A rental firm hires out crop sprayers to small farms and needs a battery-powered, six-rotor spraying drone. Hirers differ every week. Units are set down hard, rinsed with a hose, carried in vans and put to work by one person on field edges. Blades, nozzles and landing gear get broken, and the depot must replace them singly with hand tools.

The firm already owns the battery packs: 22.2 V, 16 Ah, 178 x 64 x 112 mm, 2 kg each. The drone flies on two in series. It also stocks flat-fan spray tips with a 15 mm flange, 0.8 L/min each at 3 bar, and these must fit. Work is outdoors from 0 to 40 °C, in sun, dust and spray mist.

The maker assembles in its own hall, with milling, turning, sheet-metal work and printing in house. Regular suppliers cover plastics and rubber moulding, casting, forging, extrusion, stamping, composites, tube bending and circuit boards.

| Target | Value |
|---|---|
| Yearly volume | 2,000 |
| Liquid carried | 10 L (10 kg) |
| Take-off mass, full | at most 28 kg |
| Full thrust | at least 2 x take-off weight |
| Hover, full tank | 3,650 W at 44.4 V for 0.16 h, a tenth of the charge left |
| Spray rate at 3 bar | at least 2.8 L/min |
| Stowed size | within 1,050 x 1,050 x 650 mm |
| Stands, full, on a slope of | 20° |
| Touchdown, full, landing level | 2 g |
| Making ready | one person, no tools, 5 min |
| Cleaning | garden hose from any side |
| Build cost without packs | at most €2,800 |

**Design reasoning**

**What 26.6 kg in the air asks for**

The pieces tally to 16.6 kg with the packs, so 26.6 kg with 10 kg of liquid. Each rotor then lifts 26.6 x 9.81 / 6 = 43.5 N in hover. Twice the weight needs 87 N. I size for 93 N at 5,100 rpm and add a gust, which makes 110 N on each motor.

The power limit sets the propeller. For 261 N on six 650 mm discs (1.99 m²), ideal power is 261^1.5 / √(2 x 1.225 x 1.99) = 1,910 W. At 53 % overall efficiency, still to be tested, that takes 3,600 W. At that efficiency 584 mm propellers would take 4,010 W, 360 W over the limit. With 650 mm propellers and rotors 702 mm from the centre, neighbouring tips pass 52 mm apart.

**Getting two metres into a van**

The span over the tips is 2,054 mm. The limit is 1,050 mm.

| Choice | Option | At the brief's limits | Result |
|---|---|---|---|
| Arms | fold down | thrust turns the hinge, so stop and lock carry all 42 N m; lamps hang 31 mm off the ground | no |
| | fold up | spray rods stick out to 1,114 mm across; 880 mm high | no |
| | unplug | six sets of plugs and four hoses opened in the field | no |
| | swing level | about 940 x 880 mm | chosen |
| Propeller | rigid | stowed along the arm it reaches 689 mm from the centre; laid round the ring, neighbours cross | no |
| | hinged blades | lie back along the arm | chosen |
| Packs | on the hub | centre of mass 32 mm higher; canopy opened at every change | no |
| | on the tank | slide in from behind | chosen |
| Hub plates | carbon laminate | lighter, dearer | no |
| | windowed aluminium | cheap to cut, heavier | chosen for cost |

The tank hangs between four splayed legs, under the hub. As it empties, the liquid draws toward the outlet, 100 mm ahead of the centre.

**The arm and its fold**

Thrust bends the arm by 110 N x 382 mm = 42 N m at the fold. The fold's axis is vertical, so thrust does not try to open it. An M6 bolt carries the hinge. Two half shells meet when the arm is straight, and a threaded sleeve with a 3.5° cone closes over them and shares the bending. It needs 28 mm of travel, 4.7 turns by hand. An O-ring brakes it. A sleeve that shook loose would let its arm swing in flight, so a leaf spring on the inner knuckle catches it once tight: two prongs straddle one of the sleeve's 18 ribs, and a thumb lifts them for the first turn off and the last turn on.

Outside the fold is a carbon tube, 30 x 27 mm. At its pin hole it sees 110 x 278 mm = 31 N m, about 41 MPa. Inside is an octagonal aluminium stub, 36 mm across flats. At the edge of its clamp it sees 110 x 562 mm = 62 N m, about 33 MPa. The clamps sit between two 2.5 mm plates, 44 mm apart. A clip on the next arm's fold holds each stowed arm. A hook-and-loop strap, wound round the tube in flight, then goes behind the clip's jaws and closes over the tube.

**Rotor, blades and pump: needed against given**

- Rotor: direct drive. Hover takes 600 W a motor. At 3,500 rpm and about 83 % efficiency that is 1.4 N m, against 1.5 rated. Full thrust takes 1.4 x 93 / 43.5 = 3.0 N m, against a peak of 3.3. Two 698 bearings carry the shaft. The controller is rated 80 A; the peak is 45 A.
- Blade pivot: I estimate 1,650 N of pull per blade at 5,100 rpm, still to be tested. On the 10 x 7 mm bush that is 24 MPa.
- Pump: 3.2 L/min at 3 bar is 16 W of hydraulic power, from a 60 W pump rated 5 L/min open.

**What 2,000 a year pays for**

Pieces that come six to a drone run to 12,000 a year, enough for moulds and dies. Moulded threads avoid later cutting.

| Pieces | Material | Process and what it asks |
|---|---|---|
| Hub plates; battery tray | aluminium 6061-T6; 5052-H32 | laser-cut, flat |
| Controller deck | phenolic laminate | routed |
| Root clamps, arm stubs | aluminium 6063-T6 | extruded, sawn, drilled; constant section |
| Canopy, lower shell | ASA, for sunlight | moulded; 2 mm walls, 3° draft |
| Knuckles, sleeves, clips, blades, tees, hangers, rod mounts, mast foot, nozzle bodies | PA6-GF30 | moulded; cored thick places |
| Pod halves, motor bell, leg sockets | aluminium A380 | die-cast, then drilled or turned |
| Motor stem, bearing spacer | aluminium 6061-T6 | turned |
| Motor shaft, blade journal | stainless steel 420 | cold formed, hardened, ground |
| Blade yoke and cap | aluminium 6061-T6 | stamped, drilled |
| Lock catches | stainless spring steel 301 | laser-cut, bent |
| Legs, skids, drop rods, mast, tank spacers | aluminium 6061-T6 | sawn; legs, skids and mast cross-drilled |
| Tank | HDPE | rotationally moulded; necks opened and threaded on the mill |
| Filler cap, sump, nozzle caps | PP | moulded |
| Collars, boots, hose holders, skid plugs | EPDM | compression moulded |
| Cap gasket; rim seal | EPDM; foam | die-cut |
| Distribution board | FR4 | six heavy copper layers |

Bought in: carbon tubes, stators, magnet rings, bearings, controllers, fuses, straps, pump, flow meter, fittings, valve caps and avionics.

**Leads and liquid across a moving fold**

Two power leads and a signal lead run inside each arm. Three loose turns in the stub give 58 mm of slack; the fold takes 35 mm. Main leads end on M6 terminals on the board. A chafed arm lead could catch fire, so each motor has a 50 A fuse under the board: above its 45 A peak, and within what I expect its 3.3 mm² silicone leads to stand.

Liquid runs from a screw-off sump and strainer through pump and flow meter to a tee, up two legs and out to four rods. Hose is 12 mm as far as the meter and 8 mm after the tee. It passes down inside each rod to a barb in the nozzle.

**Building it and mending it**

The bottom plate takes leg sockets, board and clamps. Top plate, stubs, lower shell, legs and tank follow. Arms come as finished units: I draw their leads through, bolt the folds and plug in through the opening in the top plate. Spray rods, deck and canopy come next, propellers last.

A propeller comes off with four screws, and a spray rod with two once its hose is pulled from the union. One pinch screw frees a nozzle with its hose end. With the propeller off, two nuts free its cap, and either blade lifts out alone. Two bolts free a skid with its tees; a leg then draws down once its socket and hanger bolts are out.

**Check against the brief**

| Target | Verdict |
|---|---|
| 2,000 a year | tooling chosen for it |
| 10 L | to be tested; estimated 11.9 L with air space |
| 28 kg | 26.6 kg tallied, before the hinge is thickened; to be weighed |
| Thrust 2 x weight | 6 x 93 / 261 = 2.1 by calculation at 26.6 kg; to be tested |
| 3,650 W for 0.16 h | not shown: 1,910 / 0.53 = 3,600 W at the tallied 26.6 kg, which takes 576 of 710 Wh, but the 53 % is a guess and the limit needs 52.3 %; to be tested |
| 2.8 L/min | four tips give 3.2 at 3 bar; pump flow at pressure to be tested. The tips' 15 mm flange fits the cap's 15.1 mm collar; their bodies have to be tried in its 11.9 mm hole |
| Stowed size | met: about 940 x 880 x 550 mm |
| 20° slope | tipping: met, over 25° even with the centre of mass taken as high as the arms; grip to be tested |
| 2 g touchdown | legs see 52 MPa if all four share equally; uneven sharing and joints to be tested |
| No tools, 5 min | no tools: met; time to be tested |
| Hose cleaning | not shown: hub shells sealed, but water can run from the open arm folds through the stubs to the board; a seal round the leads in each stub must be added, then tested. Motors and pack plugs are open; whether they stand the hose or need covers has to be tested |
| €2,800 | not costed, which must be done before release; served by aluminium hub plates, moulded blades and moulded threads |

Weak spots remain. The model below doesn't have the hinge's thicker form, the stubs' seals or the sleeves' mark or switch yet; release waits until they are drawn in and all is tested:

- Hover power is only just under its limit by estimate, with tips 52 mm apart, and hover takes 1.4 N m of the motors' rated 1.5. Hover power, motor heat and the blades' room as the arms swing in have to be tested.
- The hinge misses the margin that an arm in flight needs. Its nylon is estimated at 67 MPa at the edge of the bore, and damp, it breaks near 110 MPa. How much of the bending the sleeve takes off it, and so how much thicker it must be, has to be worked out; then it must be load-tested damp at 40 °C. Hover power leaves about 0.2 kg for it.
- The catch holds a sleeve that is tight, not one that was left loose. A mark or switch must show that one before take-off, and isn't drawn yet. How catch and strap stand shaking is to be tested.
- Motor bearings have no seals beyond any of their own, so sealed ones must be specified. Work in sun, dust and spray mist from 0 to 40 °C is to be tested.
- The pack plugs are the only hard isolation. That a chafed arm lead blows its fuse before it burns is to be tested.
- The suction hose hangs about 50 mm above the ground. Whether stubble catches it, and so whether it needs a guard, has to be tried.
- The pod's saddle screws may only be tightened to 0.8 N m.

design.py (build123d, millimetres) builds the pieces and their assembly, and ends with product, the parts list, where each made piece names the folder of its shop programs. Part 1 of 4:

FILE: design.py
"""Agricultural spraying hexacopter, 10 litres. x forward, y to the left, z up; the skids stand on z = 0."""
import functools
from math import asin, atan2, ceil, cos, degrees, hypot, radians, sin, sqrt, tan

from build123d import *


# Layout
ROTOR_R, ARM_Z = 702, 456
ARM_ANGLES = (30, 90, 150, 210, 270, 330)
BLADE_ANGLES = (100, 160, 36, 50, 10, 10)  # where each propeller points, from the nose
SPRAY_ARMS, MAST_ARM = (1, 2, 3, 4), 4
DRAFT, CAST_DRAFT, CORE_DRAFT, DRILL_POINT = 0.6, 1.5, 3, 118
STRETCH = 0.97  # rubber eyes are moulded under size
CLEAR, BOLT_HOLE = {3: 3.4, 4: 4.5, 5: 5.5, 6: 6.6}, 4.2  # clearance holes; the close one for M4 cross bolts
PLAY, SECTION_PLAY, GLUE_PLAY = 0.3, 0.4, 0.2  # across a moulded bore on tube, on an extrusion, and round a bonded tube

# Hub: two plates with the root clamps between them
PLATE, PLATE_Z, DECK = 2.5, 22, 2
PLATE_ARM, PLATE_BAY, PLATE_CORNER = 144, 151, 8
WELL_R, DECK_R, DECK_LEAD = 60, 76, (-38, 0, 26, 44)
CLAMP_R, CLAMP_L, CLAMP_W, CLAMP_WALL, CLAMP_GAP, CLAMP_RELIEF = 113, 54, 56, 2, 0.3, 0.3
CLAMP_BOLTS = [(x, y) for x in (-19, 19) for y in (-23, 23)]
CLAMP_DOWELS, DOWEL_D, DOWEL_L, DOWEL_SEAT, DOWEL_HOLE = [(0, y) for y in (-23, 23)], 3, 30, 2.98, 3.1
CLAMP_WINDOW, FLOOR_WINDOW, BAY_WINDOW = (40, 16), 76, [(84, 11), (122, 30)]
CLINCH = {3: (4.2, 6.3, 1.5), 4: (5.4, 7.9, 2)}  # self-clinching nuts: hole, body, height
CANOPY_SCREWS = [(132 * cos(radians(a)), 132 * sin(radians(a))) for a in range(0, 360, 60)]
SHELL_SCREWS = [(x, y) for x in (-124, 124) for y in (-18, 18)]
DECK_SCREWS = [(x, y) for x in (-49, 49) for y in (-49, 49)]
LEAD_X, LEAD_HOLE, GROMMET_BORE, MAIN_LEAD_D, MAIN_LEAD_Y = -98, 30, 24, 8.5, 5.5
SIDE_LEADS = [(-38, 76), (38, 76), (-38, -76)]  # pump, flow meter, GNSS head
SIDE_LEAD_D, SIDE_GROMMET, SIDE_HOLE, SIDE_BORE, DECK_SLOT = 4, 14, 18, 13, (47, 30, 12)  # an XT30 plug passes each of these holes

# Distribution board
BOARD_R, BOARD, BOARD_SPACER = 58, 2, 10
BOARD_SCREWS = [(x, y) for x in (-26, 26) for y in (-45, 45)]
MOTOR_PLUG_R, TERMINALS, OUTLETS = 50, [(-18, -14), (-18, 14)], [(22, -10), (22, 10)]
TERMINAL, TERMINAL_THREAD, TERMINAL_HOLE, TERMINAL_WASHER = (13, 13, 10), 8.5, 1.6, 0.7
TERMINAL_PINS = [(2.54 * i, 2.54 * j) for i in range(-2, 3) for j in range(-2, 3)]
XT60, XT60_PITCH, XT60_MOUTH, XT60_HOLE = (16, 15.6, 8.2), 7.2, 15.4, 2.7  # body; pins apart, and behind the mouth
XT30, XT30_PITCH, XT30_HOLE, LUG = (5.2, 10.2, 9), 5, 1.8, 1.2
FUSE_R, FUSE = 35.8, (8, 12, 4)  # under the board, between the pins of sockets and terminals

# Shells
SHELL_ARM, SHELL_BAY, SHELL_CORNER, SHELL_WALL, SHELL_DRAFT = 152, 158, 14, 2, 3
SHELL_DEPTH, SHELL_BEVEL, SHOULDER = 39, 6, 7
LEG_SLOT, LEG_SLOT_Y, BOOT, BOOT_RIM, BOOT_BEAD = (42, 31), 112, 2, 1.5, 0.8
CROWN = (62, 410)  # height above the arms, radius
RIDGES = [  # height, radius, half the plan at RIDGE_BASE above the arms
    (69, 310, [(-150, 44), (-70, 92), (40, 98), (150, 40)]),
    (76, 240, [(-140, 34), (-40, 62), (45, 62), (140, 30)])]
RIDGE_BASE, RIDGE_SLOPE, RIDGE_CORNER, RIDGE_BLEND = 34, 30, 12, 1.2
WELL_D, BOSS_D = 7.5, 11
COLLAR_D, COLLAR_FLANGE, COLLAR_IN, COLLAR_OUT, COLLAR_RIBS = 46, 54, 6, 7, 24
STATUS_X = -126
SEAL, SEAL_SET, SEAL_W, CANOPY_WASHER = 3, 2.2, 5, 0.5  # foam between the two rims, free and squeezed

# Arm
STUB_AF, STUB_WALL, STUB_L, STUB_RIB = 36, 1.5, 232, (5.5, 4)
FOLD_R, PIVOT_Y, FOLD = 320, 29, 114
KNUCKLE_AF, KNUCKLE_L, KNUCKLE_END, KNUCKLE_GAP, KNUCKLE_BORE = 44, 50, 4, 0.3, 31
KNUCKLE_SCREWS = (-40, -18)
KNUCKLE_CORNER = 1.8  # in the stub's socket
EAR_Z, EAR, EAR_R, BARREL_D, PIVOT_HOLE, RIB, WEB_L, LUG_WALL = 16, 5, 8.5, 13.4, 6.1, 3, 20, 4.5
LUG_FACE, LUG_FOOT, LUG_RIM = 0.5, 8, 3.5  # the hinge lug is a box as high as its barrel, cored from both sides down to a web
LUG_PLAN = [(LUG_FACE, LUG_FOOT), (WEB_L, LUG_FOOT), (WEB_L, 19), (4.2, PIVOT_Y + 4.8), (LUG_FACE, PIVOT_Y + 4.8)]
LUG_POCKET = [(LUG_FACE + LUG_WALL, LUG_FOOT), (WEB_L - LUG_RIM, LUG_FOOT), (WEB_L - LUG_RIM, 17.5), (LUG_FACE + LUG_WALL, PIVOT_Y - 0.7)]
TONGUE_L, TONGUE_D, TONGUE_BORE, CONE_X, CONE, SCARF, SCARF_ROOT = 52, 40, 35, 25, 3.5, 1, 2.5
LOCK_D, LOCK_PITCH, LOCK_SHOULDER, LOCK_LAND, LOCK_FROM, LOCK_TURNS, LOCK_FREE, LOCK_OFF = 39, 6, 55, 62, 65.5, 5.5, 28, 88
LOCK_ROOT, LOCK_MINOR, LOCK_CREST, LOCK_FLANK, LOCK_LASH = 35.4, 35.9, 1.8, 30, 0.55  # a moulded 39 x 6 thread
LOCK_RING, LOCK_CORD, LOCK_GROOVE_X, LOCK_GROOVE_W, LOCK_GROOVE_D = 36, 2, 58, 2.7, 36.5  # an O-ring brakes the locked sleeve
TAIL_X, TUBE_SEAT, WIRE_BORE, TUBE_PIN_X, TUBE_PIN, TUBE_PIN_L = 111, 57, 26, 104, 4, 35
SLEEVE_FROM, SLEEVE_TO, SLEEVE_D, SLEEVE_END_D, SLEEVE_RIBS, SLEEVE_TURNS = 26, 85, 49, 46, 18, 0.9
SLEEVE_THREAD = LOCK_FROM + (LOCK_PITCH + LOCK_LASH) / 2 - SLEEVE_FROM
CATCH, CATCH_W, CATCH_SLOT = 0.6, 13, 4.6
ARM_STRAP_X, ARM_STRAP_W, ARM_STRAP = 280, 16, 3.6  # three turns round the tube, between the clip's place and the pod
TUBE_D, TUBE_BORE, TUBE_L = 30, 27, 294
SHELF, CLIP_AT, CLIP_PITCH, FORK_W, CLIP_W, CLIP_WALL, CLIP_MOUTH, CLIP_WEB, CLIP_DRAFT = 4, (-24, -34), 13, 20, 36, 1.6, 23.5, 33, 0.7
CLIP_ANGLE = FOLD - 150  # square to the neighbour's folded tube
CLIP_REACH = (FOLD_R * sin(radians(FOLD)) - PIVOT_Y * cos(radians(FOLD)) + PIVOT_Y
              - (FOLD_R + CLIP_AT[0]) * cos(radians(CLIP_ANGLE)) - CLIP_AT[1] * sin(radians(CLIP_ANGLE)))

# Motor pod, from the arm's axis
POD_D, POD_H, POD_WALL, POD_FLOOR, SADDLE_L, SADDLE_WALL = 70, 19, 2.5, 16, 72, 3
POD_SCREWS = [(x, y) for x in (-65, -43) for y in (-19, 19)] + [(17, -22), (17, 22)]  # the saddle's four stand close to the tube and are tightened to 0.8 N m
POD_BOSS, POD_LUG, POD_TAP, SADDLE_RIBS, SADDLE_RIB = 8, 10, 6, (-58.5, -54, -49.5), 2
POD_SLIT, SLIT_END, PEG_X, PEG_HOLE, PEG_H = 0.5, 6, -54, 5, 2
FIN, FIN_PITCH, ROD_SCREW_Y = 1.8, 5.5, 16
LAMP_W, LAMP_H, LAMP_OUT, LAMP_NECK = 28, 16, 8, (10, 5)
PHASE_X, PHASE_HOLE, PHASE_D, ESC_D, ESC_H = -25.5, 10, 3.5, 58, 8
PHASE_SOCKETS = [(6, y, ESC_H + 8) for y in (5.5, 0, -5.5)]

# Motor, inside
PILOT_D, STEM_FLANGE, STEM_FLANGE_H, STEM_SHOULDER, STEM_D, STEM_H, STEM_BORE, STEM_PCD = 23, 39, 5.5, 27, 24, 24, 17, 32
BEARING_BORE, BEARING_D, BEARING_W, INNER_RING, OUTER_RING = 8, 19, 6, 11.5, 12.1  # 698, clearance C3
BEARING_PRESS = 0.014  # a light press fit, with retaining compound for when the aluminium is warm
STATOR_D, STATOR_H, STATOR_Z, SLOTS, POLES = 62, 15, 7.5, 24, 28
RING_Z, RING_H, RING_BORE, AIR_GAP = 21, 24, 67, 0.4
BELL_Z = RING_Z + RING_H
BELL_H, BELL_WALL, BELL_SPIGOT, BELL_PAD, BELL_HUB, VENTS = 5, 2, 2.5, 28, 11, 6
SHAFT_HEAD, SHAFT_HEAD_H, SHAFT_L, SHAFT_SPACER, SHIM, PRELOAD_GAP = 11, 3, 37, 10, 0.5, 0.5
CLIP_GROOVE, GROOVE_W, CLIP_T = 7.6, 0.9, 0.8  # DIN 471 8
LOWER_BEARING_Z, UPPER_BEARING_Z = POD_H - POD_WALL, POD_H + STEM_H - BEARING_W

# Propeller
PROP_Z = BELL_Z + BELL_H
PROP_PCD, BLADE_PIVOT, YOKE, CAP_PLATE, YOKE_SINK, KEY_HOLE = 19, 27, 5, 2.5, 11.3, 6.2
BLADE_HOLE = 5.1  # close on the M5 bolt, whose nut seats on the cap at 4 N m
YOKE_PLAN = [(39, -11, 10), (39, 11, 10), (0, 17, 40), (-39, 11, 10), (-39, -11, 10), (0, -17, 40)]  # corners and their radii
ROOT_W, ROOT_T, ROOT_L, BLADE_FOLD = 32, 8, 17, 90  # the eye bears twice the blade's pull at 5,100 rpm
CORING_R, CORING_W, CORING_WEB, CORING_END = 11, 2, 4.5, 15.5  # grooves in both faces of the root even out its wall
BLADE = [  # from the pivot: chord, thickness, edge, pitch angle, sweep
    (15, 31, 5.8, 4.6, 0, 0), (36, 34, 5, 2, 11, -1), (64, 45, 4.2, 1, 19, -3), (93, 51, 3.9, 0.9, 18, -4),
    (125, 49, 3.5, 0.9, 15, -3), (157, 45, 3.1, 0.9, 12, -2), (188, 40, 2.7, 0.9, 10, -1), (220, 34, 2.3, 0.9, 9, 0),
    (249, 28, 2, 0.9, 8, 0), (278, 20, 1.6, 0.9, 7, -1), (298, 9, 1.3, 0.9, 7, -4)]
BLADE_CONE = 2  # the tips stand above the roots, so that the spin bears the thrust's bending
BUSH_D, BUSH_L, BUSH_HOLE, JOURNAL_D, JOURNAL_BORE, WASHER, WASHER_D, WAVE_GAP = 12, 7, 11.97, 10, 5.2, 1, 20, 0.7
JOURNAL_L = WAVE_GAP + 2 * WASHER + ROOT_T

# Landing gear
LEG_X, LEG_Y, SPLAY, LEG_D, LEG_WALL = 65, 106, 18, 20, 1.2
LEG_TOP = ARM_Z - PLATE_Z - PLATE
SKID_D, SKID_WALL, SKID_L, TEE_D = 14, 1.5, 490, 19
SKID_Z = TEE_D / 2
LEG_AXIS = (LEG_TOP - SKID_Z) / cos(radians(SPLAY))
LEG_SEAT, TEE_SEAT = 9, 14.7
LEG_L = round(LEG_AXIS - LEG_SEAT - TEE_SEAT)
SOCKET_D, SOCKET_L, SOCKET_FLANGE, SOCKET_BOLT, FLATS = 27, 42, (50, 28, 5), 32, 27
SOCKET_SCREWS = [(x, y) for x in (-19, 19) for y in (-8, 8)]
TEE_L, TEE_H, TEE_BOLT, SKID_BOLT, SKID_FLATS = 50, 46, 34, 18, 19.4
PLUG_HEAD, PLUG_L, PLUG_BORE = 3, 14, 6
HANGER_H, HANGER_BOLT, HANGER_LUG, HANGER_W, NUT_SEAT = 34, 19, 4, 17.4, 9

# Tank
TANK_ROWS = [  # x, half width, heights of keel, waist and crown, and how full the section is below and above the waist (2: an ellipse)
    (-186, 14, 208, 216, 224, 2.2, 2.2), (-183, 44, 190, 216, 243, 2.3, 2.5), (-173, 77, 171, 215, 262, 2.4, 2.9), (-152, 107, 155, 214, 275, 2.4, 3.1),
    (-119, 133, 145, 212, 286, 2.4, 3), (-72, 150, 140, 210, 302, 2.3, 2.6), (-20, 152, 135, 210, 318, 2.2, 2.3), (28, 152, 127, 210, 322, 2.1, 2.3),
    (72, 149, 118, 210, 324, 2.1, 2.3), (112, 133, 116, 213, 326, 2.1, 2.4), (148, 110, 121, 222, 324, 2.2, 2.4), (180, 86, 136, 236, 320, 2.3, 2.4),
    (208, 70, 160, 250, 320, 2.3, 2.6), (234, 62, 187, 260, 324, 2.3, 2.9), (260, 55, 208, 267, 324, 2.3, 3), (282, 41, 230, 271, 319, 2.2, 3),
    (294, 23, 250, 273, 304, 2.1, 2.6), (298, 8, 265, 273, 283, 2, 2)]
TANK_WALL, TANK_TOP, TOP_BLEND, BLEND = 3, 291, 10, 6
SEAT_Z, SEAT_H, POCKET_W, POCKET_DRAFT, POCKET_EDGE = 228, 41, 25, 4, 2  # the hangers' seats, and the bolts' seats under them
TANK_BOLT_Y, TUNNEL_D, SPACER_D, SPACER_WALL = 131, 11, 10, 1.5
BAY_Z, BAY_W, BAY_FRONT, BAY_EDGE, NOTCH_X, NOTCH_Z, NOTCH_R, NOTCH_BLEND = 264, 158, 114, 7, 15, 280, 50, 30
PAD_Z, PAD_X, PAD_W, PAD_CORNER, PAD_SLOPE = 138, (-106, 40), 96, 14, 50  # the pump's level seat runs out into the falling keel
FILLER_X, FILLER_HOLE, NECK_D, NECK_H, NECK_STOCK, NECK_EDGE, NECK_ROOT = 240, 74, 90, 24, 0.4, 3.5, 2
NECK_PITCH, NECK_GROOVE, NECK_PLAIN, NECK_THREAD, THREAD_CUTTER = 5, (1, 3), 4, 8, 20  # both necks: groove depth and width; plain length and the groove's start, from the root
BEAD, BEAD_TURNS, BEAD_PLAY, SKIRT_DRAFT = 0.6, 1.25, 0.22, 0.8  # the thread in cap and sump is shallow enough to strip off its core
CAP_D, CAP_H, CAP_TOP, CAP_BOSS, CAP_RIBS, CAP_LAND, CAP_RECESS = 96, 24, 3.5, 1.5, 16, 74, 1
GASKET, GASKET_SET, GASKET_D, GASKET_BORE = 2, 1.7, NECK_D + 0.8, 74
SUMP_X, DRAIN_Z, DRAIN_D, DRAIN_H, DRAIN_BORE, RIM, RIM_SET = 100, 116, 38, 20, 22, 3, 2.5
SUMP_D, SUMP_SKIRT, SUMP_PORT, SUMP_END, SUMP_RIBS, PORT_D, PORT_PITCH = 43, 18, 3, 13, 16, 13.16, 1.337  # from the strainer's seat
INSERT_D, INSERT_L, INSERT_FLANGE, INSERT_POCKET = 6, 8, 3, 9
INSERT_WASHER, TRAY_HOLE, PUMP_HOLE = (4.3, 12, 1.6), 7.5, 6.5  # wide holes under heavy washers take up the tank's shrinkage
TRAY, TRAY_X, TRAY_W = 1.5, (-136, 107), 142
TRAY_SCREWS = [(x, y) for x in (-122, 96) for y in (-52, 52)]
TRAY_Z = BAY_Z + INSERT_FLANGE
PACK, STRAP_X, STRAP_W, STRAP = (178, 64, 112), (-45, 45), 25, 1.2
BLOCK_X, BLOCK, BLOCK_SCREW_Y = -110, (26, 70, 18), 28
PUMP_X, PUMP_AXIS, PUMP_D, PUMP_HEAD, PUMP_FOOT, PUMP_SCREWS = -52, 37, 58, 62, 2.5, [(x, y) for x in (-42, -10) for y in (-35, 35)]
PORT_X, PORT_Y, INLET_DROP, OUTLET_DROP, ELBOW, INLET_TURN, SUMP_TURN = 20, 50, 56, 28, 18, 40, 208  # the suction hose sags from the sump to the inlet
METER_IN, METER_OUT = 26, 25

# Drop rods
ROD_LEAN, ROD_D, ROD_WALL, ROD_L, ROD_SEAT = 6, 12, 1.5, 125, 16
MOUNT_L, MOUNT_D, MOUNT_FLARE, MOUNT_FLANGE, HOSE_WINDOW, HOSE_BEND = 52, 19, 24, (26, 42, 5), (-22, 25, 8.6), 26
NOZZLE_D, NOZZLE_NECK, NOZZLE_TOP, NOZZLE_END, NOZZLE_BORE, GATE_PAD = 18, 16, 30, 32, 10, (-6, 4.5)
PINCH_X, PINCH_Z, PINCH_W, PINCH_R, PINCH_SLIT, PINCH_PLAY = 11.2, 24.5, 6.4, 3.8, 1.4, 0.1  # the clamp on the rod
BARB_D, BARB_ROOT, BARB_BORE, BARB_PITCH, BARB_FOOT, BARB_TOP = 6, 5.3, 3.2, 5, 7, 32  # for 8 x 5 hose
VALVE_CAP, VALVE_FACE, VALVE_SKIRT, VALVE_NOSE = 32, 22, 11, 14
VALVE_D, VALVE_ROOT, VALVE_PITCH, VALVE_CREST, VALVE_THREAD, VALVE_TURNS = 21, 19, 2.5, 0.6, 9, 3  # a moulded 21 x 2.5 thread
VALVE_FLOOR, VALVE_ROOM, SEAT_D, SEAT_BORE, FEED_D, FEED_Z, PARTITION = 6.5, 13, 5.8, 3, 2.5, 5, (1.7, 3.7)
VALVE_ANGLES = (325, 235, 235, 235)  # from the nose: each body swivels in its clamp, and its tip is then turned to fan across the path
TIP_FLANGE, TIP_FLANGE_H, TIP_D, TIP_FLATS, TIP_SEAL, TIP_GRIP = 15, 2.2, 12, 9, 2.5, 0.1  # the usual 15 mm flanged spray tip
NUT_D, NUT_WALL, NUT_FLOOR, NUT_WAIST, SHUT_OFF = 28, 2.2, 2.5, 2, 3.5
WING_SPAN, WING, WING_UP, WING_DOWN = 39, 4.5, 15, 9
BAYONET_Z, BAYONET_D, BAYONET_R, BAYONET_TURN, DETENT = 5 - NOZZLE_END, 4, 11.3, 80, 0.3
HOSE_D, HOLDER_R, HOLDER_W, HOLDER_WALL, TEE_BARREL, LEG_HOLDER = 8, 525, 10, 2.5, 14, 70

# GNSS mast
MAST_R, MAST_D, MAST_L, MAST_SEAT, MAST_FOOT_W, MAST_BOSS, MAST_HOLE = 208, 10, 65, 16, 16, 16, 3.1
MAST_FOOT_H = STUB_AF / 2 + MAST_SEAT
GNSS_D, GNSS_HUB, GNSS_H = 56, 14, 13

UP = (Align.CENTER, Align.CENTER, Align.MIN)
DOWN = (Align.CENTER, Align.CENTER, Align.MAX)
LEFT = (Align.MIN, Align.CENTER)


def slope(length, angle):
    return length * tan(radians(angle))


def polar(r, angle):
    return r * cos(radians(angle)), r * sin(radians(angle))


def both_sides(half):
    """An outline from its half at +y."""
    return [(x, -y) for x, y in half] + half[::-1]


def octagon(across_flats):
    with BuildSketch() as sketch:
        RegularPolygon(across_flats / 2, 8, major_radius=False, rotation=22.5)
    return sketch.sketch


def hub_plan(to_arm, to_bay, corner):
    """Twelve sides: one across each arm and one across each bay between two arms."""
    with BuildSketch() as sketch:
        RegularPolygon(to_arm, 6, major_radius=False)
        RegularPolygon(to_bay, 6, major_radius=False, rotation=30, mode=Mode.INTERSECT)
        fillet(sketch.vertices(), corner)
    return sketch.sketch


def turned(profile, axis=Axis.Z):
    """A solid of revolution from (radius, height) corners; about X, from (length, radius) corners."""
    with BuildPart() as part:
        with BuildSketch(Plane.XZ):
            with BuildLine():
                Polyline(*profile, close=True)
            make_face()
        revolve(axis=axis)
    return part.part


def helical(profile, pitch, turns):
    """(radius, height) corners, swept up a right-handed helix about Z."""
    with BuildPart() as part:
        with BuildLine() as path:
            for turn in range(ceil(turns)):
                Helix(pitch, pitch * min(turns - turn, 1), profile[0][0], center=(0, 0, profile[0][1] + turn * pitch))
        with BuildSketch(Plane.XZ):
            with BuildLine():
                Polyline(*profile, close=True)
            make_face()
        sweep(path=path.line, is_frenet=True)
    return part.part


def thread_ridge(root_d, crest_d, crest, start, pitch, turns):
    """The ridge of a moulded thread, outside or inside, with its foot in the wall."""
    foot = root_d / 2 + (0.3 if root_d > crest_d else -0.3)
    half = crest / 2 + slope(abs(crest_d / 2 - foot), LOCK_FLANK)
    return helical([(foot, start - half), (crest_d / 2, start - crest / 2), (crest_d / 2, start + crest / 2), (foot, start + half)], pitch, turns)


def leaning(about_x=0, about_y=0, at=0):
    """A level face as a piece that leans sees it."""
    return Plane(Rot(-about_x, -about_y, 0)).offset(at)


def at_each_arm(spots):
    return [tuple((Rot(0, 0, a) * Pos(CLAMP_R + x, y)).position)[:2] for a in ARM_ANGLES for x, y in spots]


CLAMP_HOLES, DOWEL_HOLES = at_each_arm(CLAMP_BOLTS), at_each_arm(CLAMP_DOWELS)
SOCKET_HOLES = [(sx * LEG_X + x, sy * LEG_Y + y) for sy in (1, -1) for sx in (1, -1) for x, y in SOCKET_SCREWS]


# ---------------------------------------------------------------- hub
def make_bottom_plate():
    with BuildPart() as part:
        with BuildSketch():
            add(hub_plan(PLATE_ARM, PLATE_BAY, PLATE_CORNER))
            Circle(FLOOR_WINDOW / 2, mode=Mode.SUBTRACT)
            with Locations((LEAD_X, 0), (-LEAD_X, 0)):
                Circle(LEAD_HOLE / 2, mode=Mode.SUBTRACT)
            with Locations(*SIDE_LEADS):
                Circle(SIDE_HOLE / 2, mode=Mode.SUBTRACT)
            with PolarLocations(CLAMP_R, 6, ARM_ANGLES[0]):
                SlotOverall(*CLAMP_WINDOW, mode=Mode.SUBTRACT)
        extrude(amount=PLATE)
        for spots, d in ((CLAMP_HOLES, CLINCH[4][0]), (DOWEL_HOLES, DOWEL_SEAT), (SOCKET_HOLES, CLEAR[4]), (SHELL_SCREWS, CLINCH[3][0]), (BOARD_SCREWS, CLEAR[3])):
            with Locations(*spots):
                Hole(d / 2)
    return part.part


def make_top_plate():
    with BuildSketch() as window:
        Polygon(*both_sides(BAY_WINDOW), align=None)
        fillet(window.vertices(), 6)
    with BuildPart() as part:
        with BuildSketch():
            add(hub_plan(PLATE_ARM, PLATE_ARM - 3, PLATE_CORNER))
            add(hub_plan(WELL_R, WELL_R, PLATE_CORNER), mode=Mode.SUBTRACT)
            with PolarLocations(CLAMP_R, 6, ARM_ANGLES[0]):
                SlotOverall(*CLAMP_WINDOW, mode=Mode.SUBTRACT)
            with PolarLocations(0, 6):
                add(window.sketch, mode=Mode.SUBTRACT)
        extrude(amount=PLATE)
        for spots, d in ((CLAMP_HOLES, CLEAR[4]), (CANOPY_SCREWS + DECK_SCREWS, CLINCH[3][0])):
            with Locations(*spots):
                Hole(d / 2)
    return part.part


def make_deck():
    with BuildPart() as part:
        with BuildSketch():
            add(hub_plan(DECK_R, DECK_R, PLATE_CORNER))
            with Locations(DECK_LEAD[:2]):
                RectangleRounded(*DECK_LEAD[2:], 8, mode=Mode.SUBTRACT)
            with Locations((DECK_SLOT[0], 0)):
                SlotOverall(*DECK_SLOT[1:], rotation=90, mode=Mode.SUBTRACT)
        extrude(amount=DECK)
        with Locations(*DECK_SCREWS):
            Hole(CLEAR[3] / 2)
    return part.part


def clamp_section():
    """Half a root clamp: a half octagon for the stub, and a box on each side for the bolts."""
    with BuildSketch() as room:
        with Locations((0, (CLAMP_GAP + PLATE_Z) / 2)):
            Rectangle(CLAMP_W - 2 * CLAMP_WALL, PLATE_Z - CLAMP_GAP - 2 * CLAMP_WALL)
        add(octagon(STUB_AF + 2 * CLAMP_WALL), mode=Mode.SUBTRACT)
        Rectangle(STUB_AF / 2 + 4, 2 * PLATE_Z, mode=Mode.SUBTRACT)
        fillet(room.vertices(), 0.5)
    with BuildSketch() as sketch:
        with Locations((0, (CLAMP_GAP + PLATE_Z) / 2)):
            RectangleRounded(CLAMP_W, PLATE_Z - CLAMP_GAP, 0.6)
        add(octagon(STUB_AF), mode=Mode.SUBTRACT)
        with BuildSketch(mode=Mode.SUBTRACT):  # the slanted faces grip, and the upright ones stand clear
            Rectangle(STUB_AF, STUB_AF, rotation=45)
            Rectangle(STUB_AF + 2 * CLAMP_RELIEF, STUB_AF / 2, mode=Mode.INTERSECT)
        add(room.sketch, mode=Mode.SUBTRACT)
        with Locations((0, PLATE_Z)):
            Rectangle(STUB_AF / 2, 2 * (PLATE_Z - STUB_AF / 2 - CLAMP_WALL), mode=Mode.SUBTRACT)
    return sketch.sketch


def make_root_clamp():
    with BuildPart() as part:
        extrude(Plane.YZ * clamp_section(), amount=CLAMP_L / 2, both=True)
        with Locations(*CLAMP_BOLTS):
            Hole(CLEAR[4] / 2)
        with Locations(*CLAMP_DOWELS):
            Hole(DOWEL_HOLE / 2)
        Hole(CLEAR[3] / 2)  # for the screw that locates the stub
    return part.part


def make_distribution_board():
    with BuildPart() as part:
        Cylinder(BOARD_R, BOARD, align=UP)
        with Locations(*BOARD_SCREWS):
            Hole(1.6)
        with Locations(*TERMINALS), Locations(*TERMINAL_PINS):
            Hole(TERMINAL_HOLE / 2)
        with PolarLocations(MOTOR_PLUG_R + XT60[0] / 2 - XT60_MOUTH, 6, ARM_ANGLES[0]), GridLocations(0, XT60_PITCH, 1, 2):
            Hole(XT60_HOLE / 2)
        with Locations(*OUTLETS), GridLocations(0, XT30_PITCH, 1, 2):
            Hole(XT30_HOLE / 2)
    return part.part


def shell_plan(inset):
    return hub_plan(SHELL_ARM - inset, SHELL_BAY - inset, SHELL_CORNER - inset)


def dome(height, radius, inset):
    with BuildPart() as part:
        with BuildSketch(Plane.XZ):
            with Locations((0, height - radius)):
                Circle(radius - inset)
            with Locations((0, -5)):
                Rectangle(200, 100, align=(Align.MIN, Align.MIN), mode=Mode.INTERSECT)
        revolve()
    return part.part


@functools.cache
def canopy_form(inset):
    """The canopy as a solid, or the room that lies inset under its skin."""
    with BuildPart() as form:
        extrude(shell_plan(inset), amount=CROWN[0] + 5, taper=SHELL_DRAFT)
        add(dome(*CROWN, inset), mode=Mode.INTERSECT)
        fillet(form.faces().sort_by(Axis.Z)[-1].outer_wire().edges(), SHOULDER - inset)
    with BuildPart() as part:
        add(form.part)
        for height, radius, half in RIDGES:
            with BuildPart() as ridge:
                with BuildSketch(Plane.XY.offset(RIDGE_BASE)):
                    Polygon(*both_sides(half), align=None)
                    if inset:
                        offset(amount=-inset / cos(radians(RIDGE_SLOPE)), kind=Kind.INTERSECTION)
                extrude(amount=height - RIDGE_BASE + 1, taper=RIDGE_SLOPE)
                fillet(ridge.edges().filter_by(Plane.XY, reverse=True), RIDGE_CORNER - inset)
                add(dome(height, radius, inset), mode=Mode.INTERSECT)
                fillet(ridge.edges(Select.NEW).filter_by(lambda e: e.bounding_box().max.Z > RIDGE_BASE + 0.5), RIDGE_BLEND + SHELL_WALL - inset)
            fillet(part.edges(Select.NEW), RIDGE_BLEND + inset)
    return part.part


def collar_seats():
    with BuildPart() as part:
        with PolarLocations(SHELL_ARM, 6, start_angle=30):
            Cylinder(COLLAR_D / 2, 24, rotation=(0, 90, 0))
    return part.part


def make_canopy():
    floor = PLATE_Z + PLATE
    with BuildPart() as bosses:
        with Locations(*[(x, y, floor) for x, y in CANOPY_SCREWS]):
            Cone(BOSS_D / 2, BOSS_D / 2 + slope(30, 2), 30, align=UP)
    with BuildPart() as part:
        add(canopy_form(0))
        add(canopy_form(SHELL_WALL) - bosses.part, mode=Mode.SUBTRACT)
        add(collar_seats(), mode=Mode.SUBTRACT)
        split(bisect_by=Plane.XY.offset(SEAL_SET), keep=Keep.TOP)
        with Locations(*[(x, y, floor + SHELL_WALL) for x, y in CANOPY_SCREWS]):
            Cone(WELL_D / 2, WELL_D / 2 + slope(30, 2), 30, align=UP, mode=Mode.SUBTRACT)
            Cylinder(CLEAR[3] / 2, 2 * SHELL_WALL + 1, mode=Mode.SUBTRACT)
    return part.part


def make_rim_seal():
    """One bay's length, from collar to collar."""
    with BuildPart() as part:
        with BuildSketch():
            add(shell_plan(0))
            add(shell_plan(SEAL_W), mode=Mode.SUBTRACT)
            Polygon((COLLAR_D, 0), (COLLAR_D + SHELL_BAY, -slope(SHELL_BAY, 30)), (COLLAR_D + SHELL_BAY, slope(SHELL_BAY, 30)), align=None, mode=Mode.INTERSECT)
        extrude(amount=SEAL)
    return part.part


@functools.cache
def lower_shell_form(inset):
    with BuildPart() as part:
        extrude(shell_plan(inset), amount=-(SHELL_DEPTH - inset), taper=SHELL_DRAFT)
        fillet(part.edges().group_by(Axis.Z)[0], SHELL_BEVEL - inset)
    return part.part


def lower_shell_openings():
    with BuildPart() as part:
        with BuildSketch(Plane.XY.offset(-SHELL_DEPTH + SHELL_BEVEL - 2)):
            with GridLocations(2 * LEG_X, 2 * LEG_SLOT_Y, 2, 2):
                SlotOverall(*LEG_SLOT, rotation=90)
        extrude(amount=-SHELL_BEVEL, taper=-1)
        with Locations((LEAD_X, 0, -SHELL_DEPTH)):
            Cylinder(LEAD_HOLE / 2, 3 * SHELL_WALL)
        with Locations(*[(x, y, -SHELL_DEPTH) for x, y in SIDE_LEADS]):
            Cylinder(SIDE_GROMMET / 2, 3 * SHELL_WALL)
        with Locations((STATUS_X, 0, -SHELL_DEPTH)):
            Cylinder(3, 3 * SHELL_WALL)
    return part.part


def make_lower_shell():
    top = -PLATE_Z - PLATE
    with BuildPart() as part:
        add(lower_shell_form(0))
        add(lower_shell_form(SHELL_WALL), mode=Mode.SUBTRACT)
        with Locations(*[(x, y, top) for x, y in SHELL_SCREWS]):
            Cone(BOSS_D / 2 + 0.45, BOSS_D / 2, SHELL_DEPTH + top - 1, align=DOWN)
        with Locations(*[(x, y, top - SHELL_WALL) for x, y in SHELL_SCREWS]):
            Cone(WELL_D / 2 + 0.45, WELL_D / 2, SHELL_DEPTH + top - 1, align=DOWN, mode=Mode.SUBTRACT)
            Cylinder(CLEAR[3] / 2, 2 * SHELL_WALL + 1, mode=Mode.SUBTRACT)
        add(collar_seats(), mode=Mode.SUBTRACT)
        add(lower_shell_openings(), mode=Mode.SUBTRACT)
    return part.part


def leg_slot(grow=0):
    with BuildSketch() as sketch:
        SlotOverall(*(size + 2 * grow for size in LEG_SLOT), rotation=90)
    return sketch.sketch


def make_leg_boot():
    """From the shell's underside, y outward. It snaps into a leg's slot and closes it round the socket."""
    drop, oval = SHELL_DEPTH - PLATE_Z - PLATE + BOOT / 2, STRETCH / cos(radians(SPLAY))
    with BuildPart() as part:
        extrude(leg_slot(2), amount=-BOOT)
        extrude(leg_slot(0.1), amount=SHELL_WALL)
        extrude(Pos(0, 0, SHELL_WALL) * leg_slot(BOOT_BEAD), amount=BOOT_RIM, taper=30)
        extrude(leg_slot(-BOOT_RIM), amount=SHELL_WALL + BOOT_RIM, mode=Mode.SUBTRACT)
        with BuildSketch():
            with Locations((0, LEG_Y + slope(drop, SPLAY) - LEG_SLOT_Y)):
                Ellipse(STRETCH * SOCKET_D / 2, oval * SOCKET_D / 2)
                Rectangle(9, oval * (FLATS + 0.5))
        extrude(amount=-BOOT, mode=Mode.SUBTRACT)
    return part.part


def make_root_collar():
    r, flange = COLLAR_D / 2, COLLAR_FLANGE / 2
    with BuildPart() as part:
        add(turned([(0, -COLLAR_IN), (r, -COLLAR_IN), (r, 0), (flange, 0), (flange, 3), (r, COLLAR_OUT), (0, COLLAR_OUT)]))
        with BuildSketch(Plane.XY.offset(1)):
            with PolarLocations(flange, COLLAR_RIBS, 180 / COLLAR_RIBS):
                Rectangle(3, 3)
        extrude(amount=COLLAR_OUT, mode=Mode.SUBTRACT)
        extrude(octagon(STRETCH * STUB_AF), amount=COLLAR_OUT, both=True, mode=Mode.SUBTRACT)
    return part.part


# ---------------------------------------------------------------- arm: x runs outward, from the fold
def stub_section():
    """An octagonal tube, with a rib for the screws inside its top and bottom."""
    with BuildSketch() as sketch:
        add(octagon(STUB_AF))
        add(octagon(STUB_AF - 2 * STUB_WALL), mode=Mode.SUBTRACT)
        with GridLocations(0, STUB_AF - STUB_RIB[1], 1, 2):
            Rectangle(*STUB_RIB)
    return sketch.sketch


STUB_HOLES = [x + KNUCKLE_END for x in (*KNUCKLE_SCREWS, CLAMP_R - FOLD_R)]


def make_arm_stub():
    with BuildPart() as part:
        extrude(Plane.YZ * stub_section(), amount=-STUB_L)
        with Locations(*[(x, 0) for x in STUB_HOLES]):
            Hole(1.5)  # M3, top and bottom
    return part.part


def cone_radius(x):
    """The outside of the two half shells that the sleeve draws together."""
    return TONGUE_D / 2 + slope(TONGUE_L - max(x, CONE_X), CONE) + slope(max(CONE_X - x, 0), DRAFT)


SCARF_PLANE = Plane(origin=(TONGUE_L / 2, 0, 0), z_dir=(sin(radians(SCARF)), cos(radians(SCARF)), 0))


def drafted_web(plan, z, thickness, start, back, ahead):
    """A level web with that plan, drafted both ways from the parting at x = start."""
    with BuildPart() as part:
        for reach in (-back, ahead):
            if reach:
                with BuildSketch(Plane.YZ.offset(start)):
                    with Locations((0, z)):
                        Rectangle(140, thickness)
                extrude(amount=reach, taper=DRAFT)
        extrude(plan, amount=40, both=True, mode=Mode.INTERSECT)
    return part.part


CLIP_HOLES = [CLIP_AT, (CLIP_AT[0] + polar(CLIP_PITCH, CLIP_ANGLE)[0], CLIP_AT[1] + polar(CLIP_PITCH, CLIP_ANGLE)[1])]


def make_inner_knuckle():
    face = -KNUCKLE_GAP
    with BuildSketch() as ear:
        with Locations((0, PIVOT_Y)):
            Circle(EAR_R)
        Polygon((-46, 9), (face, 9), (face, PIVOT_Y), (-4.4, PIVOT_Y + 7.2), align=None)
    with BuildSketch() as shelf:
        Polygon((-42, -19), (-27, -41), (-14, -49), (face, -49), (face, -19), align=None)
    with BuildPart() as tongue:
        add(turned([(face, TONGUE_BORE / 2), (face, cone_radius(face)), (CONE_X, cone_radius(CONE_X)), (TONGUE_L, TONGUE_D / 2),
                    (TONGUE_L, TONGUE_BORE / 2 + slope(TONGUE_L, DRAFT))], Axis.X))
        split(bisect_by=SCARF_PLANE, keep=Keep.BOTTOM)
        chamfer(tongue.edges().filter_by(Axis.Z).group_by(Axis.X)[-1], SCARF_ROOT)
    with BuildPart() as socket:
        extrude(Plane.YZ.offset(-KNUCKLE_END) * octagon(STUB_AF + SECTION_PLAY), amount=-KNUCKLE_L, taper=-DRAFT)
        fillet(socket.edges().group_by(Axis.X)[1], KNUCKLE_CORNER)
    with BuildPart() as part:
        extrude(Plane.YZ.offset(face) * octagon(KNUCKLE_AF), amount=-KNUCKLE_L - face, taper=DRAFT)
        for side in (1, -1):
            add(drafted_web(ear.sketch, side * (EAR_Z + EAR / 2), EAR, face, KNUCKLE_L, EAR_R + 1))
        add(drafted_web(shelf.sketch, 0, SHELF, face, KNUCKLE_L, 0))
        add(tongue.part)
        add(socket.part, mode=Mode.SUBTRACT)
        add(turned([(-KNUCKLE_END, 0), (-KNUCKLE_END, KNUCKLE_BORE / 2 + 0.1), (face, KNUCKLE_BORE / 2), (face, 0)], Axis.X), mode=Mode.SUBTRACT)
        with Locations((0, PIVOT_Y)):
            Hole(PIVOT_HOLE / 2)
        with Locations(*[(x, 0) for x in KNUCKLE_SCREWS], *CLIP_HOLES):
            Hole(CLEAR[3] / 2)
    return part.part


def outer_knuckle_form():
    """The tube is bonded against its seat with gap-filling epoxy, in a jig, and cross-pinned. The thread runs on past the locked sleeve, which can take up 4 mm."""
    full, high = TONGUE_L + KNUCKLE_GAP, EAR_Z - 0.2
    r, socket, groove_end = LOCK_D / 2, (TUBE_D + GLUE_PLAY / 2) / 2, LOCK_GROOVE_X + LOCK_GROOVE_W
    with BuildPart() as gap:
        Box(2 * full, 60, 60)
        split(bisect_by=SCARF_PLANE, keep=Keep.BOTTOM)
        fillet(gap.edges().filter_by(Axis.Z).sort_by_distance((full, 0, 0))[0], SCARF_ROOT)
    with BuildPart() as lug:
        with BuildSketch():
            Polygon(*LUG_PLAN, align=None)
        extrude(amount=high, taper=DRAFT)
        with BuildSketch(Plane.XY.offset(RIB / 2)) as pocket:
            Polygon(*LUG_POCKET, align=None)
            fillet(pocket.vertices(), RIB / 2)
        extrude(amount=high, taper=-DRAFT, mode=Mode.SUBTRACT)
        with Locations((0, PIVOT_Y)):
            Cone(BARREL_D / 2, BARREL_D / 2 - slope(high, 1), high, align=UP)
        mirror(about=Plane.XY)
    with BuildPart() as part:
        add(turned([(0, 0), (0, cone_radius(0)), (CONE_X, cone_radius(CONE_X)), (TONGUE_L, TONGUE_D / 2), (LOCK_SHOULDER, r),
                    (LOCK_GROOVE_X - 0.1, r), (LOCK_GROOVE_X, LOCK_GROOVE_D / 2), (groove_end, LOCK_GROOVE_D / 2), (groove_end + 0.1, r),
                    (LOCK_LAND, r), (LOCK_LAND + 0.3, LOCK_ROOT / 2), (TAIL_X, LOCK_ROOT / 2), (TAIL_X, 0)], Axis.X), rotation=(45, 0, 0))
        add(thread_ridge(LOCK_ROOT, LOCK_D, LOCK_CREST, LOCK_FROM, LOCK_PITCH, LOCK_TURNS), rotation=(0, 90, 0))
        add(lug.part)
        add(gap.part, mode=Mode.SUBTRACT)
        add(turned([(0, 0), (0, TONGUE_BORE / 2), (full, TONGUE_BORE / 2 - slope(full, DRAFT)), (full, WIRE_BORE / 2), (TUBE_SEAT, WIRE_BORE / 2 + 0.1),
                    (TUBE_SEAT, socket), (TAIL_X, socket + slope(TAIL_X - TUBE_SEAT, DRAFT)), (TAIL_X, 0)], Axis.X), rotation=(45, 0, 0), mode=Mode.SUBTRACT)
    return part.part


def make_outer_knuckle():
    with BuildPart() as part:
        add(outer_knuckle_form())
        for spot, d in (((0, PIVOT_Y), PIVOT_HOLE), ((TUBE_PIN_X, 0), TUBE_PIN)):
            with Locations(spot):
                Hole(d / 2)
    return part.part


def make_lock_sleeve():
    """About z, from its mouth. Its cone closes over both half shells. Its thread is just under one turn, so that two plain cores form it."""
    length, cone, waist = SLEEVE_TO - SLEEVE_FROM, TONGUE_L - SLEEVE_FROM, SLEEVE_THREAD + SLEEVE_TURNS * LOCK_PITCH / 2
    mouth, throat, r = cone_radius(SLEEVE_FROM) + 0.02, TONGUE_D / 2 + 0.02, (LOCK_D + PLAY) / 2
    with BuildPart() as part:
        Cone(SLEEVE_D / 2, SLEEVE_END_D / 2, length, align=UP)
        with BuildSketch():
            with PolarLocations(SLEEVE_D / 2 - 1.2, SLEEVE_RIBS):
                Rectangle(4.4, 3.6)
        extrude(amount=length - 19, taper=1.5)
        add(turned([(0, 0), (mouth, 0), (throat, cone), (r + 0.2, waist - 5), (r, waist), (r + 0.2, waist + 5), (r + 0.35, length), (0, length)]),
            rotation=(0, 0, -180 * (1 - SLEEVE_TURNS)), mode=Mode.SUBTRACT)
        add(thread_ridge(2 * r, LOCK_MINOR, LOCK_CREST, SLEEVE_THREAD, LOCK_PITCH, SLEEVE_TURNS))
    return part.part


def make_lock_catch():
    """A leaf spring on the inner knuckle. Its prongs straddle a rib of the tight sleeve; a thumb lifts them to turn it."""
    under = [(x, KNUCKLE_AF / 2 + slope(x + KNUCKLE_GAP, DRAFT)) for x in (-45, -6)] + [(20, 24.7), (29, 24.7), (34, 25.9)]
    with BuildPart() as part:
        with BuildSketch(Plane.XZ):
            Polygon(*under, *[(x, z + CATCH) for x, z in under[::-1]], align=None)
        extrude(amount=CATCH_W / 2, both=True)
        with Locations((31, 0, 25)):
            Box(22, CATCH_SLOT, 10, mode=Mode.SUBTRACT)
        with Locations(*[(x, 0) for x in KNUCKLE_SCREWS]):
            Hole(CLEAR[3] / 2)
    return part.part


def clip_profile():
    """A fork that straddles the knuckle's shelf, and a springy C with a lead-in."""
    r, fork, wall = TUBE_D / 2, SHELF / 2 - 0.12, CLIP_WALL
    lip, back = CLIP_REACH + sqrt(r * r - CLIP_MOUTH ** 2 / 4), CLIP_REACH - r + 3
    lead_in = [(lip, CLIP_MOUTH / 2), (lip + 6, r + 1.5), (lip + 6, r + 3.5), (lip - 1, CLIP_MOUTH / 2 + 1.25)]
    prong = [(-5, fork), (30, fork), (back + 1, 8.5)]
    with BuildSketch() as sketch:
        with Locations((CLIP_REACH, 0)):
            Circle(r + wall)
        with Locations((lip + r, 0)):
            Rectangle(2 * r, 4 * r, mode=Mode.SUBTRACT)
        for side in (1, -1):
            for corners in (lead_in, prong + [(x, y + wall) for x, y in prong[::-1]]):
                Polygon(*[(x, side * y) for x, y in corners][::side], align=None)
        with Locations((CLIP_REACH, 0)):
            Circle(r, mode=Mode.SUBTRACT)
        with Locations((CLIP_WEB, 0)):
            Rectangle(wall, SHELF + 2 * wall)
        fillet(sketch.vertices().filter_by(lambda v: CLIP_WEB - wall < v.X < back + 1 and 1 < abs(v.Y) < r), wall / 2)
        fillet(sketch.vertices().filter_by(lambda v: abs(abs(v.Y) - CLIP_MOUTH / 2) < 0.01), 1.5)
        fillet(sketch.vertices().filter_by(lambda v: v.X > CLIP_REACH and abs(hypot(v.X - CLIP_REACH, v.Y) - r - wall) < 0.01), wall / 2)
    return sketch.sketch


def make_arm_clip():
    jaw = CLIP_REACH - TUBE_D / 2 - CLIP_WALL
    with BuildPart() as part:
        extrude(Plane.XZ * clip_profile(), amount=CLIP_W / 2, taper=CLIP_DRAFT)
        with BuildSketch():  # the jaws are wider than the fork
            Polygon((-10, -FORK_W / 2), (-10, -CLIP_W), (jaw, -CLIP_W), (jaw, -CLIP_W / 2), (CLIP_WEB + CLIP_WALL, -FORK_W / 2), align=None)
        extrude(amount=TUBE_D, both=True, mode=Mode.SUBTRACT)
        mirror(about=Plane.XZ)
        with Locations((0, 0), (CLIP_PITCH, 0)):
            Hole(CLEAR[3] / 2)
    return part.part


def holder(tube, held):
    """A soft figure of eight: one eye grips a tube, the other a hose's fitting."""
    apart = tube / 2 + HOLDER_WALL + held / 2
    with BuildPart() as part:
        with BuildSketch():
            Circle(tube / 2 + HOLDER_WALL)
            with Locations((apart, 0)):
                Circle(held / 2 + HOLDER_WALL)
                Circle(held / 2, mode=Mode.SUBTRACT)
            Circle(STRETCH * tube / 2, mode=Mode.SUBTRACT)
        extrude(amount=HOLDER_W / 2, both=True)
    return part.part


def make_arm_hose_holder():
    return holder(TUBE_D, STRETCH * TEE_BARREL)


def make_leg_hose_holder():
    return holder(LEG_D, STRETCH * TEE_BARREL)


# ---------------------------------------------------------------- motor pod: z from the arm's axis
def pod_half(height):
    """A cup, still solid, with half the tube's saddle and the screw lugs; pod_room opens it toward -z."""
    with BuildPart() as part:
        Cone(POD_D / 2, POD_D / 2 - slope(height, CAST_DRAFT), height, align=UP)
        fillet(part.edges().sort_by(Axis.Z)[-1], 2)
        with BuildPart():
            with Locations((-SADDLE_L / 2 - 10, 0)):
                Cylinder(TUBE_D / 2 + SADDLE_WALL, SADDLE_L - 20, rotation=(0, 90, 0))
            with BuildSketch():
                with Locations((-SADDLE_L / 2 - 5, 0)):
                    Rectangle(SADDLE_L - 10, 60)
            extrude(amount=POD_H, taper=CAST_DRAFT, mode=Mode.INTERSECT)
        with BuildPart():
            with BuildSketch():
                with Locations(*[(x, 0) for x in SADDLE_RIBS]):
                    Rectangle(FIN + 0.8, 60)
            extrude(amount=POD_H + SADDLE_RIB, taper=CAST_DRAFT)
            Cylinder(TUBE_D / 2 + SADDLE_WALL + SADDLE_RIB, 2 * SADDLE_L, rotation=(0, 90, 0), mode=Mode.INTERSECT)
        with BuildSketch():
            for x, y in POD_SCREWS[:4]:
                SlotCenterPoint((x, 0.85 * y), (x, y), POD_BOSS)
        extrude(amount=POD_LUG, taper=CAST_DRAFT)
    return part.part


def pod_room(height):
    with BuildPart() as part:
        Cone(POD_D / 2 - POD_WALL, POD_D / 2 - POD_WALL - slope(height - POD_WALL, CORE_DRAFT), height - POD_WALL, align=UP)
        fillet(part.edges().sort_by(Axis.Z)[-1], 1)
        with BuildSketch():
            for x, y in POD_SCREWS[4:]:
                SlotCenterPoint((1.2 * x, 1.2 * y), (x, y), POD_BOSS + 3)
        extrude(amount=height, taper=-CORE_DRAFT, mode=Mode.SUBTRACT)
        with Locations((-SADDLE_L / 2 - 10, 0)):
            Cylinder(TUBE_D / 2, SADDLE_L - 18, rotation=(0, 90, 0))
        with Locations((PEG_X, 0, TUBE_D / 2 - PEG_H)):  # a peg enters the tube's hole, and sets the motor upright and at its radius
            Cone(PEG_HOLE / 2 - 0.05 - slope(PEG_H, CORE_DRAFT), PEG_HOLE / 2 - 0.05, PEG_H, align=UP, mode=Mode.SUBTRACT)
    return part.part


def pod_wells(lug):
    with BuildPart() as part:
        with Locations(*[(x, y, lug) for x, y in POD_SCREWS[4:]]):
            Cone(POD_BOSS / 2 - 0.7, POD_BOSS / 2 - 0.7 + slope(POD_H, CORE_DRAFT), POD_H, align=UP)
    return part.part


STEM_SCREWS = [polar(STEM_PCD / 2, a) for a in (45, 135, 225, 315)]
PROP_SCREWS = [polar(PROP_PCD / 2, a) for a in (45, 135, 225, 315)]

def make_pod_top():
    with BuildPart() as part:
        add(pod_half(POD_H))
        add(pod_room(POD_H), mode=Mode.SUBTRACT)
        add(pod_wells(POD_TAP), mode=Mode.SUBTRACT)
        with Locations((SLIT_END, 0)):  # the halves meet only at the outer screws, so the saddle closes on the tube
            Box(2 * SADDLE_L, 2 * POD_D, 2 * POD_SLIT, align=(Align.MAX, Align.CENTER, Align.CENTER), mode=Mode.SUBTRACT)
        Hole(PILOT_D / 2)
        with Locations((PHASE_X, 0, POD_H)):
            Cylinder(PHASE_HOLE / 2, 2 * POD_WALL + 2, mode=Mode.SUBTRACT)
        with Locations(*STEM_SCREWS):
            Hole(CLEAR[3] / 2)
        with Locations(*POD_SCREWS):
            Hole(1.5)  # M3
    return part.part


def make_pod_base():
    """Drawn as it is cast, fins up; it goes on the arm turned over."""
    with BuildPart() as fins:
        with BuildSketch(Plane.XY.offset(POD_FLOOR - 1)):
            with GridLocations(0, FIN_PITCH, 1, 11):
                Rectangle(POD_D, FIN + 0.4)
        extrude(amount=POD_H - POD_FLOOR + 1, taper=CORE_DRAFT)
        Cone(POD_D / 2, POD_D / 2 - 3, POD_H, align=UP, mode=Mode.INTERSECT)
    with BuildPart() as part:
        add(pod_half(POD_FLOOR))
        add(fins.part)
        with Locations((0, ROD_SCREW_Y, POD_FLOOR - 1), (0, -ROD_SCREW_Y, POD_FLOOR - 1)):
            Cone(POD_BOSS / 2, POD_BOSS / 2 - 0.2, POD_H - POD_FLOOR + 1, align=UP)
        add(pod_room(POD_FLOOR), mode=Mode.SUBTRACT)
        add(pod_wells(POD_LUG), mode=Mode.SUBTRACT)
        with BuildSketch():
            with Locations((POD_D / 2, 0)):
                Rectangle(12, LAMP_NECK[0] + 0.6)
        extrude(amount=LAMP_NECK[1], taper=CORE_DRAFT, mode=Mode.SUBTRACT)
        with Locations(*POD_SCREWS):
            Hole(CLEAR[3] / 2)
        with Locations((0, ROD_SCREW_Y), (0, -ROD_SCREW_Y)):
            Hole(1.5)  # M3
    return part.part


def stem_outside():
    return [(PILOT_D / 2 - 0.33, -POD_WALL), (PILOT_D / 2 - 0.03, -POD_WALL + 0.3), (PILOT_D / 2 - 0.03, 0), (STEM_FLANGE / 2, 0), (STEM_FLANGE / 2, STEM_FLANGE_H),
            (STEM_SHOULDER / 2, STEM_FLANGE_H), (STEM_SHOULDER / 2, STATOR_Z), (STEM_D / 2 - 0.02, STATOR_Z), (STEM_D / 2 - 0.02, STEM_H - 0.5), (STEM_D / 2 - 0.52, STEM_H)]


def stem_inside():
    seat = (BEARING_D - BEARING_PRESS) / 2
    return [(seat + 0.3, STEM_H), (seat, STEM_H - 0.3), (seat, STEM_H - BEARING_W), (STEM_BORE / 2, STEM_H - BEARING_W),
            (STEM_BORE / 2, BEARING_W - POD_WALL), (seat, BEARING_W - POD_WALL), (seat, -POD_WALL + 0.3), (seat + 0.3, -POD_WALL)]


def make_motor_stem():
    with BuildPart() as part:
        add(turned(stem_outside() + stem_inside()))
        with Locations(*STEM_SCREWS):
            Hole(1.5)  # M3
    return part.part


SHAFT_D, SHAFT_SEAT, BELL_BORE = BEARING_BORE - 0.01, BEARING_BORE + 0.01, BEARING_BORE - 0.03  # g6 slides in the bearings; the seat is pressed into the bell
BELL_FOOT = POD_H + STEM_H + PRELOAD_GAP - BELL_Z  # a wave washer between the hub and the upper bearing preloads the pair
GROOVE_Z = LOWER_BEARING_Z - SHIM - PROP_Z


def make_motor_shaft():
    r, groove = SHAFT_D / 2, CLIP_GROOVE / 2
    with BuildPart() as part:
        add(turned([(0, SHAFT_HEAD_H), (SHAFT_HEAD / 2 - 0.53, SHAFT_HEAD_H), (SHAFT_HEAD / 2 - 0.03, SHAFT_HEAD_H - 0.5), (SHAFT_HEAD / 2 - 0.03, 0),
                    (SHAFT_SEAT / 2, 0), (SHAFT_SEAT / 2, BELL_FOOT - BELL_H), (r, BELL_FOOT - BELL_H), (r, GROOVE_Z),
                    (groove, GROOVE_Z), (groove, GROOVE_Z - GROOVE_W), (r, GROOVE_Z - GROOVE_W), (r, 0.5 - SHAFT_L), (r - 0.5, -SHAFT_L), (0, -SHAFT_L)]))
    return part.part


SPACER_L = UPPER_BEARING_Z - LOWER_BEARING_Z - BEARING_W - 0.2


def make_bearing_spacer():
    """It is a little short, so the wave washer preloads the balls; it keeps an inner ring from being driven in."""
    with BuildPart() as part:
        Cylinder(SHAFT_SPACER / 2, SPACER_L, align=UP)
        Hole(BEARING_BORE / 2 + 0.05)
    return part.part


def make_motor_bell():
    """With ring and shaft in place it is balanced to G6.3, by putty inside the spigot."""
    r, spigot, top = POD_D / 2, RING_BORE / 2 - 0.02, BELL_H - 1
    with BuildPart() as part:
        add(turned([(0, BELL_FOOT), (BELL_HUB / 2, BELL_FOOT), (BELL_HUB / 2 + 0.5, -0.5), (BELL_PAD / 2 - 1.5, -0.5), (BELL_PAD / 2, top - BELL_WALL), (r - 6, top - BELL_WALL),
                    (spigot - 2.2, 0), (spigot - 2, -BELL_SPIGOT), (spigot - 0.4, -BELL_SPIGOT), (spigot, 0.4 - BELL_SPIGOT), (spigot, 0), (r, 0), (r - 0.1, top - 1), (r - 1.2, top),
                    (BELL_PAD / 2 + 1, top), (BELL_PAD / 2, BELL_H), (0, BELL_H)]))
        with BuildSketch(Plane.XY.offset(1)):
            with PolarLocations(22, VENTS):
                SlotArc(Edge.make_circle(22, Plane((-22, 0, 0)), -12, 12), 9)
        extrude(amount=BELL_H, taper=-CORE_DRAFT, mode=Mode.SUBTRACT)
        Hole(BELL_BORE / 2)
        with Locations(*PROP_SCREWS):
            Hole(1.5)  # M3
    return part.part


# ---------------------------------------------------------------- propeller
def yoke_plan():
    with BuildSketch() as sketch:
        Polygon(*[corner[:2] for corner in YOKE_PLAN], align=None)
        for x, y, radius in YOKE_PLAN:
            fillet(sketch.vertices().sort_by_distance((x, y, 0))[0], radius)
    return sketch.sketch


def make_blade_yoke():
    with BuildPart() as part:
        extrude(yoke_plan(), amount=YOKE)
        Hole(SHAFT_HEAD / 2)
        with Locations(*PROP_SCREWS):
            Hole(CLEAR[3] / 2)
        with Locations(Plane.XY.rotated((180, 0, 0))), GridLocations(2 * BLADE_PIVOT, 0, 2, 1):
            CounterSinkHole(BLADE_HOLE / 2, YOKE_SINK / 2, counter_sink_angle=90)
    return part.part


def make_blade_cap():
    with BuildPart() as part:
        extrude(yoke_plan(), amount=CAP_PLATE)
        with Locations(*PROP_SCREWS):
            Hole(KEY_HOLE / 2)  # the yoke's screws and their key pass here
        with GridLocations(2 * BLADE_PIVOT, 0, 2, 1):
            Hole(BLADE_HOLE / 2)
    return part.part


def make_blade_journal():
    """The blade turns on it. The bolt clamps it between yoke and cap, and is not bent."""
    r, bore = JOURNAL_D / 2 - 0.005, JOURNAL_BORE / 2
    with BuildPart() as part:
        add(turned([(bore, 0), (r - 0.3, 0), (r, 0.3), (r, JOURNAL_L - 0.3), (r - 0.3, JOURNAL_L), (bore, JOURNAL_L)]))
    return part.part


def blade_point(row, along, side):
    """On the blade's section: along the chord from the leading edge (0 to 1); side 1 above, -1 below, 0 between."""
    x, chord, thick, edge, pitch, sweep = row
    y = chord * (0.5 - along)
    swell = 3.45 * along ** 0.7 * (1 - along) ** 1.3 + 0.3 * along * (1 - along)
    camber = 0.12 * chord * along * (1 - along) * (pitch > 0)
    return x, y + sweep, slope(y, pitch) + slope(x - BLADE[0][0], BLADE_CONE) + camber + side * (edge + (thick - edge) * swell) / 2


def blade_form():
    steps = (0, 0.1, 0.25, 0.45, 0.7, 1)
    with BuildPart() as part:
        with BuildSketch():
            Circle(ROOT_W / 2)
            Rectangle(ROOT_L, ROOT_W, align=LEFT)
            Circle(BUSH_HOLE / 2, mode=Mode.SUBTRACT)
        extrude(amount=ROOT_T / 2, both=True)
        chamfer(part.edges().filter_by(Axis.Y).group_by(Axis.X)[-1], 0.7)
        sections = []
        for row in BLADE:
            upper, lower = ([blade_point(row, s, side) for s in steps] for side in (1, -1))
            with BuildLine(mode=Mode.PRIVATE) as line:
                Spline(*upper)
                Line(upper[-1], lower[-1])
                Spline(*lower[::-1])
                Line(lower[0], upper[0])
            sections.append(Face(line.wire()))
        loft(sections)
    return part.part


def make_blade_anticlockwise():
    with BuildSketch() as grooves:
        Circle(CORING_R + CORING_W / 2)
        with GridLocations(0, 2 * CORING_R / 5, 1, 6):
            Rectangle(CORING_END, CORING_W - 0.5, align=LEFT)
        Circle(CORING_R - CORING_W / 2, mode=Mode.SUBTRACT)
    with BuildPart() as part:
        add(blade_form())
        for side in (1, -1):
            extrude(Pos(0, 0, side * CORING_WEB / 2) * grooves.sketch, amount=ROOT_T, dir=(0, 0, side), mode=Mode.SUBTRACT)
    return part.part


def make_blade_clockwise():
    with BuildPart() as part:
        add(mirror(make_blade_anticlockwise(), Plane.XZ, mode=Mode.PRIVATE))
    return part.part


# ---------------------------------------------------------------- landing gear: z runs up the leg
HANGER_AT = (LEG_TOP - SEAT_Z) / cos(radians(SPLAY))
HANGER_REACH = LEG_Y + slope(LEG_TOP - SEAT_Z, SPLAY) - TANK_BOLT_Y
LEG_HOLES = (LEG_SEAT - SOCKET_BOLT, LEG_SEAT + TEE_BOLT - LEG_AXIS)
HANGER_HOLE = LEG_SEAT + HANGER_BOLT - HANGER_AT
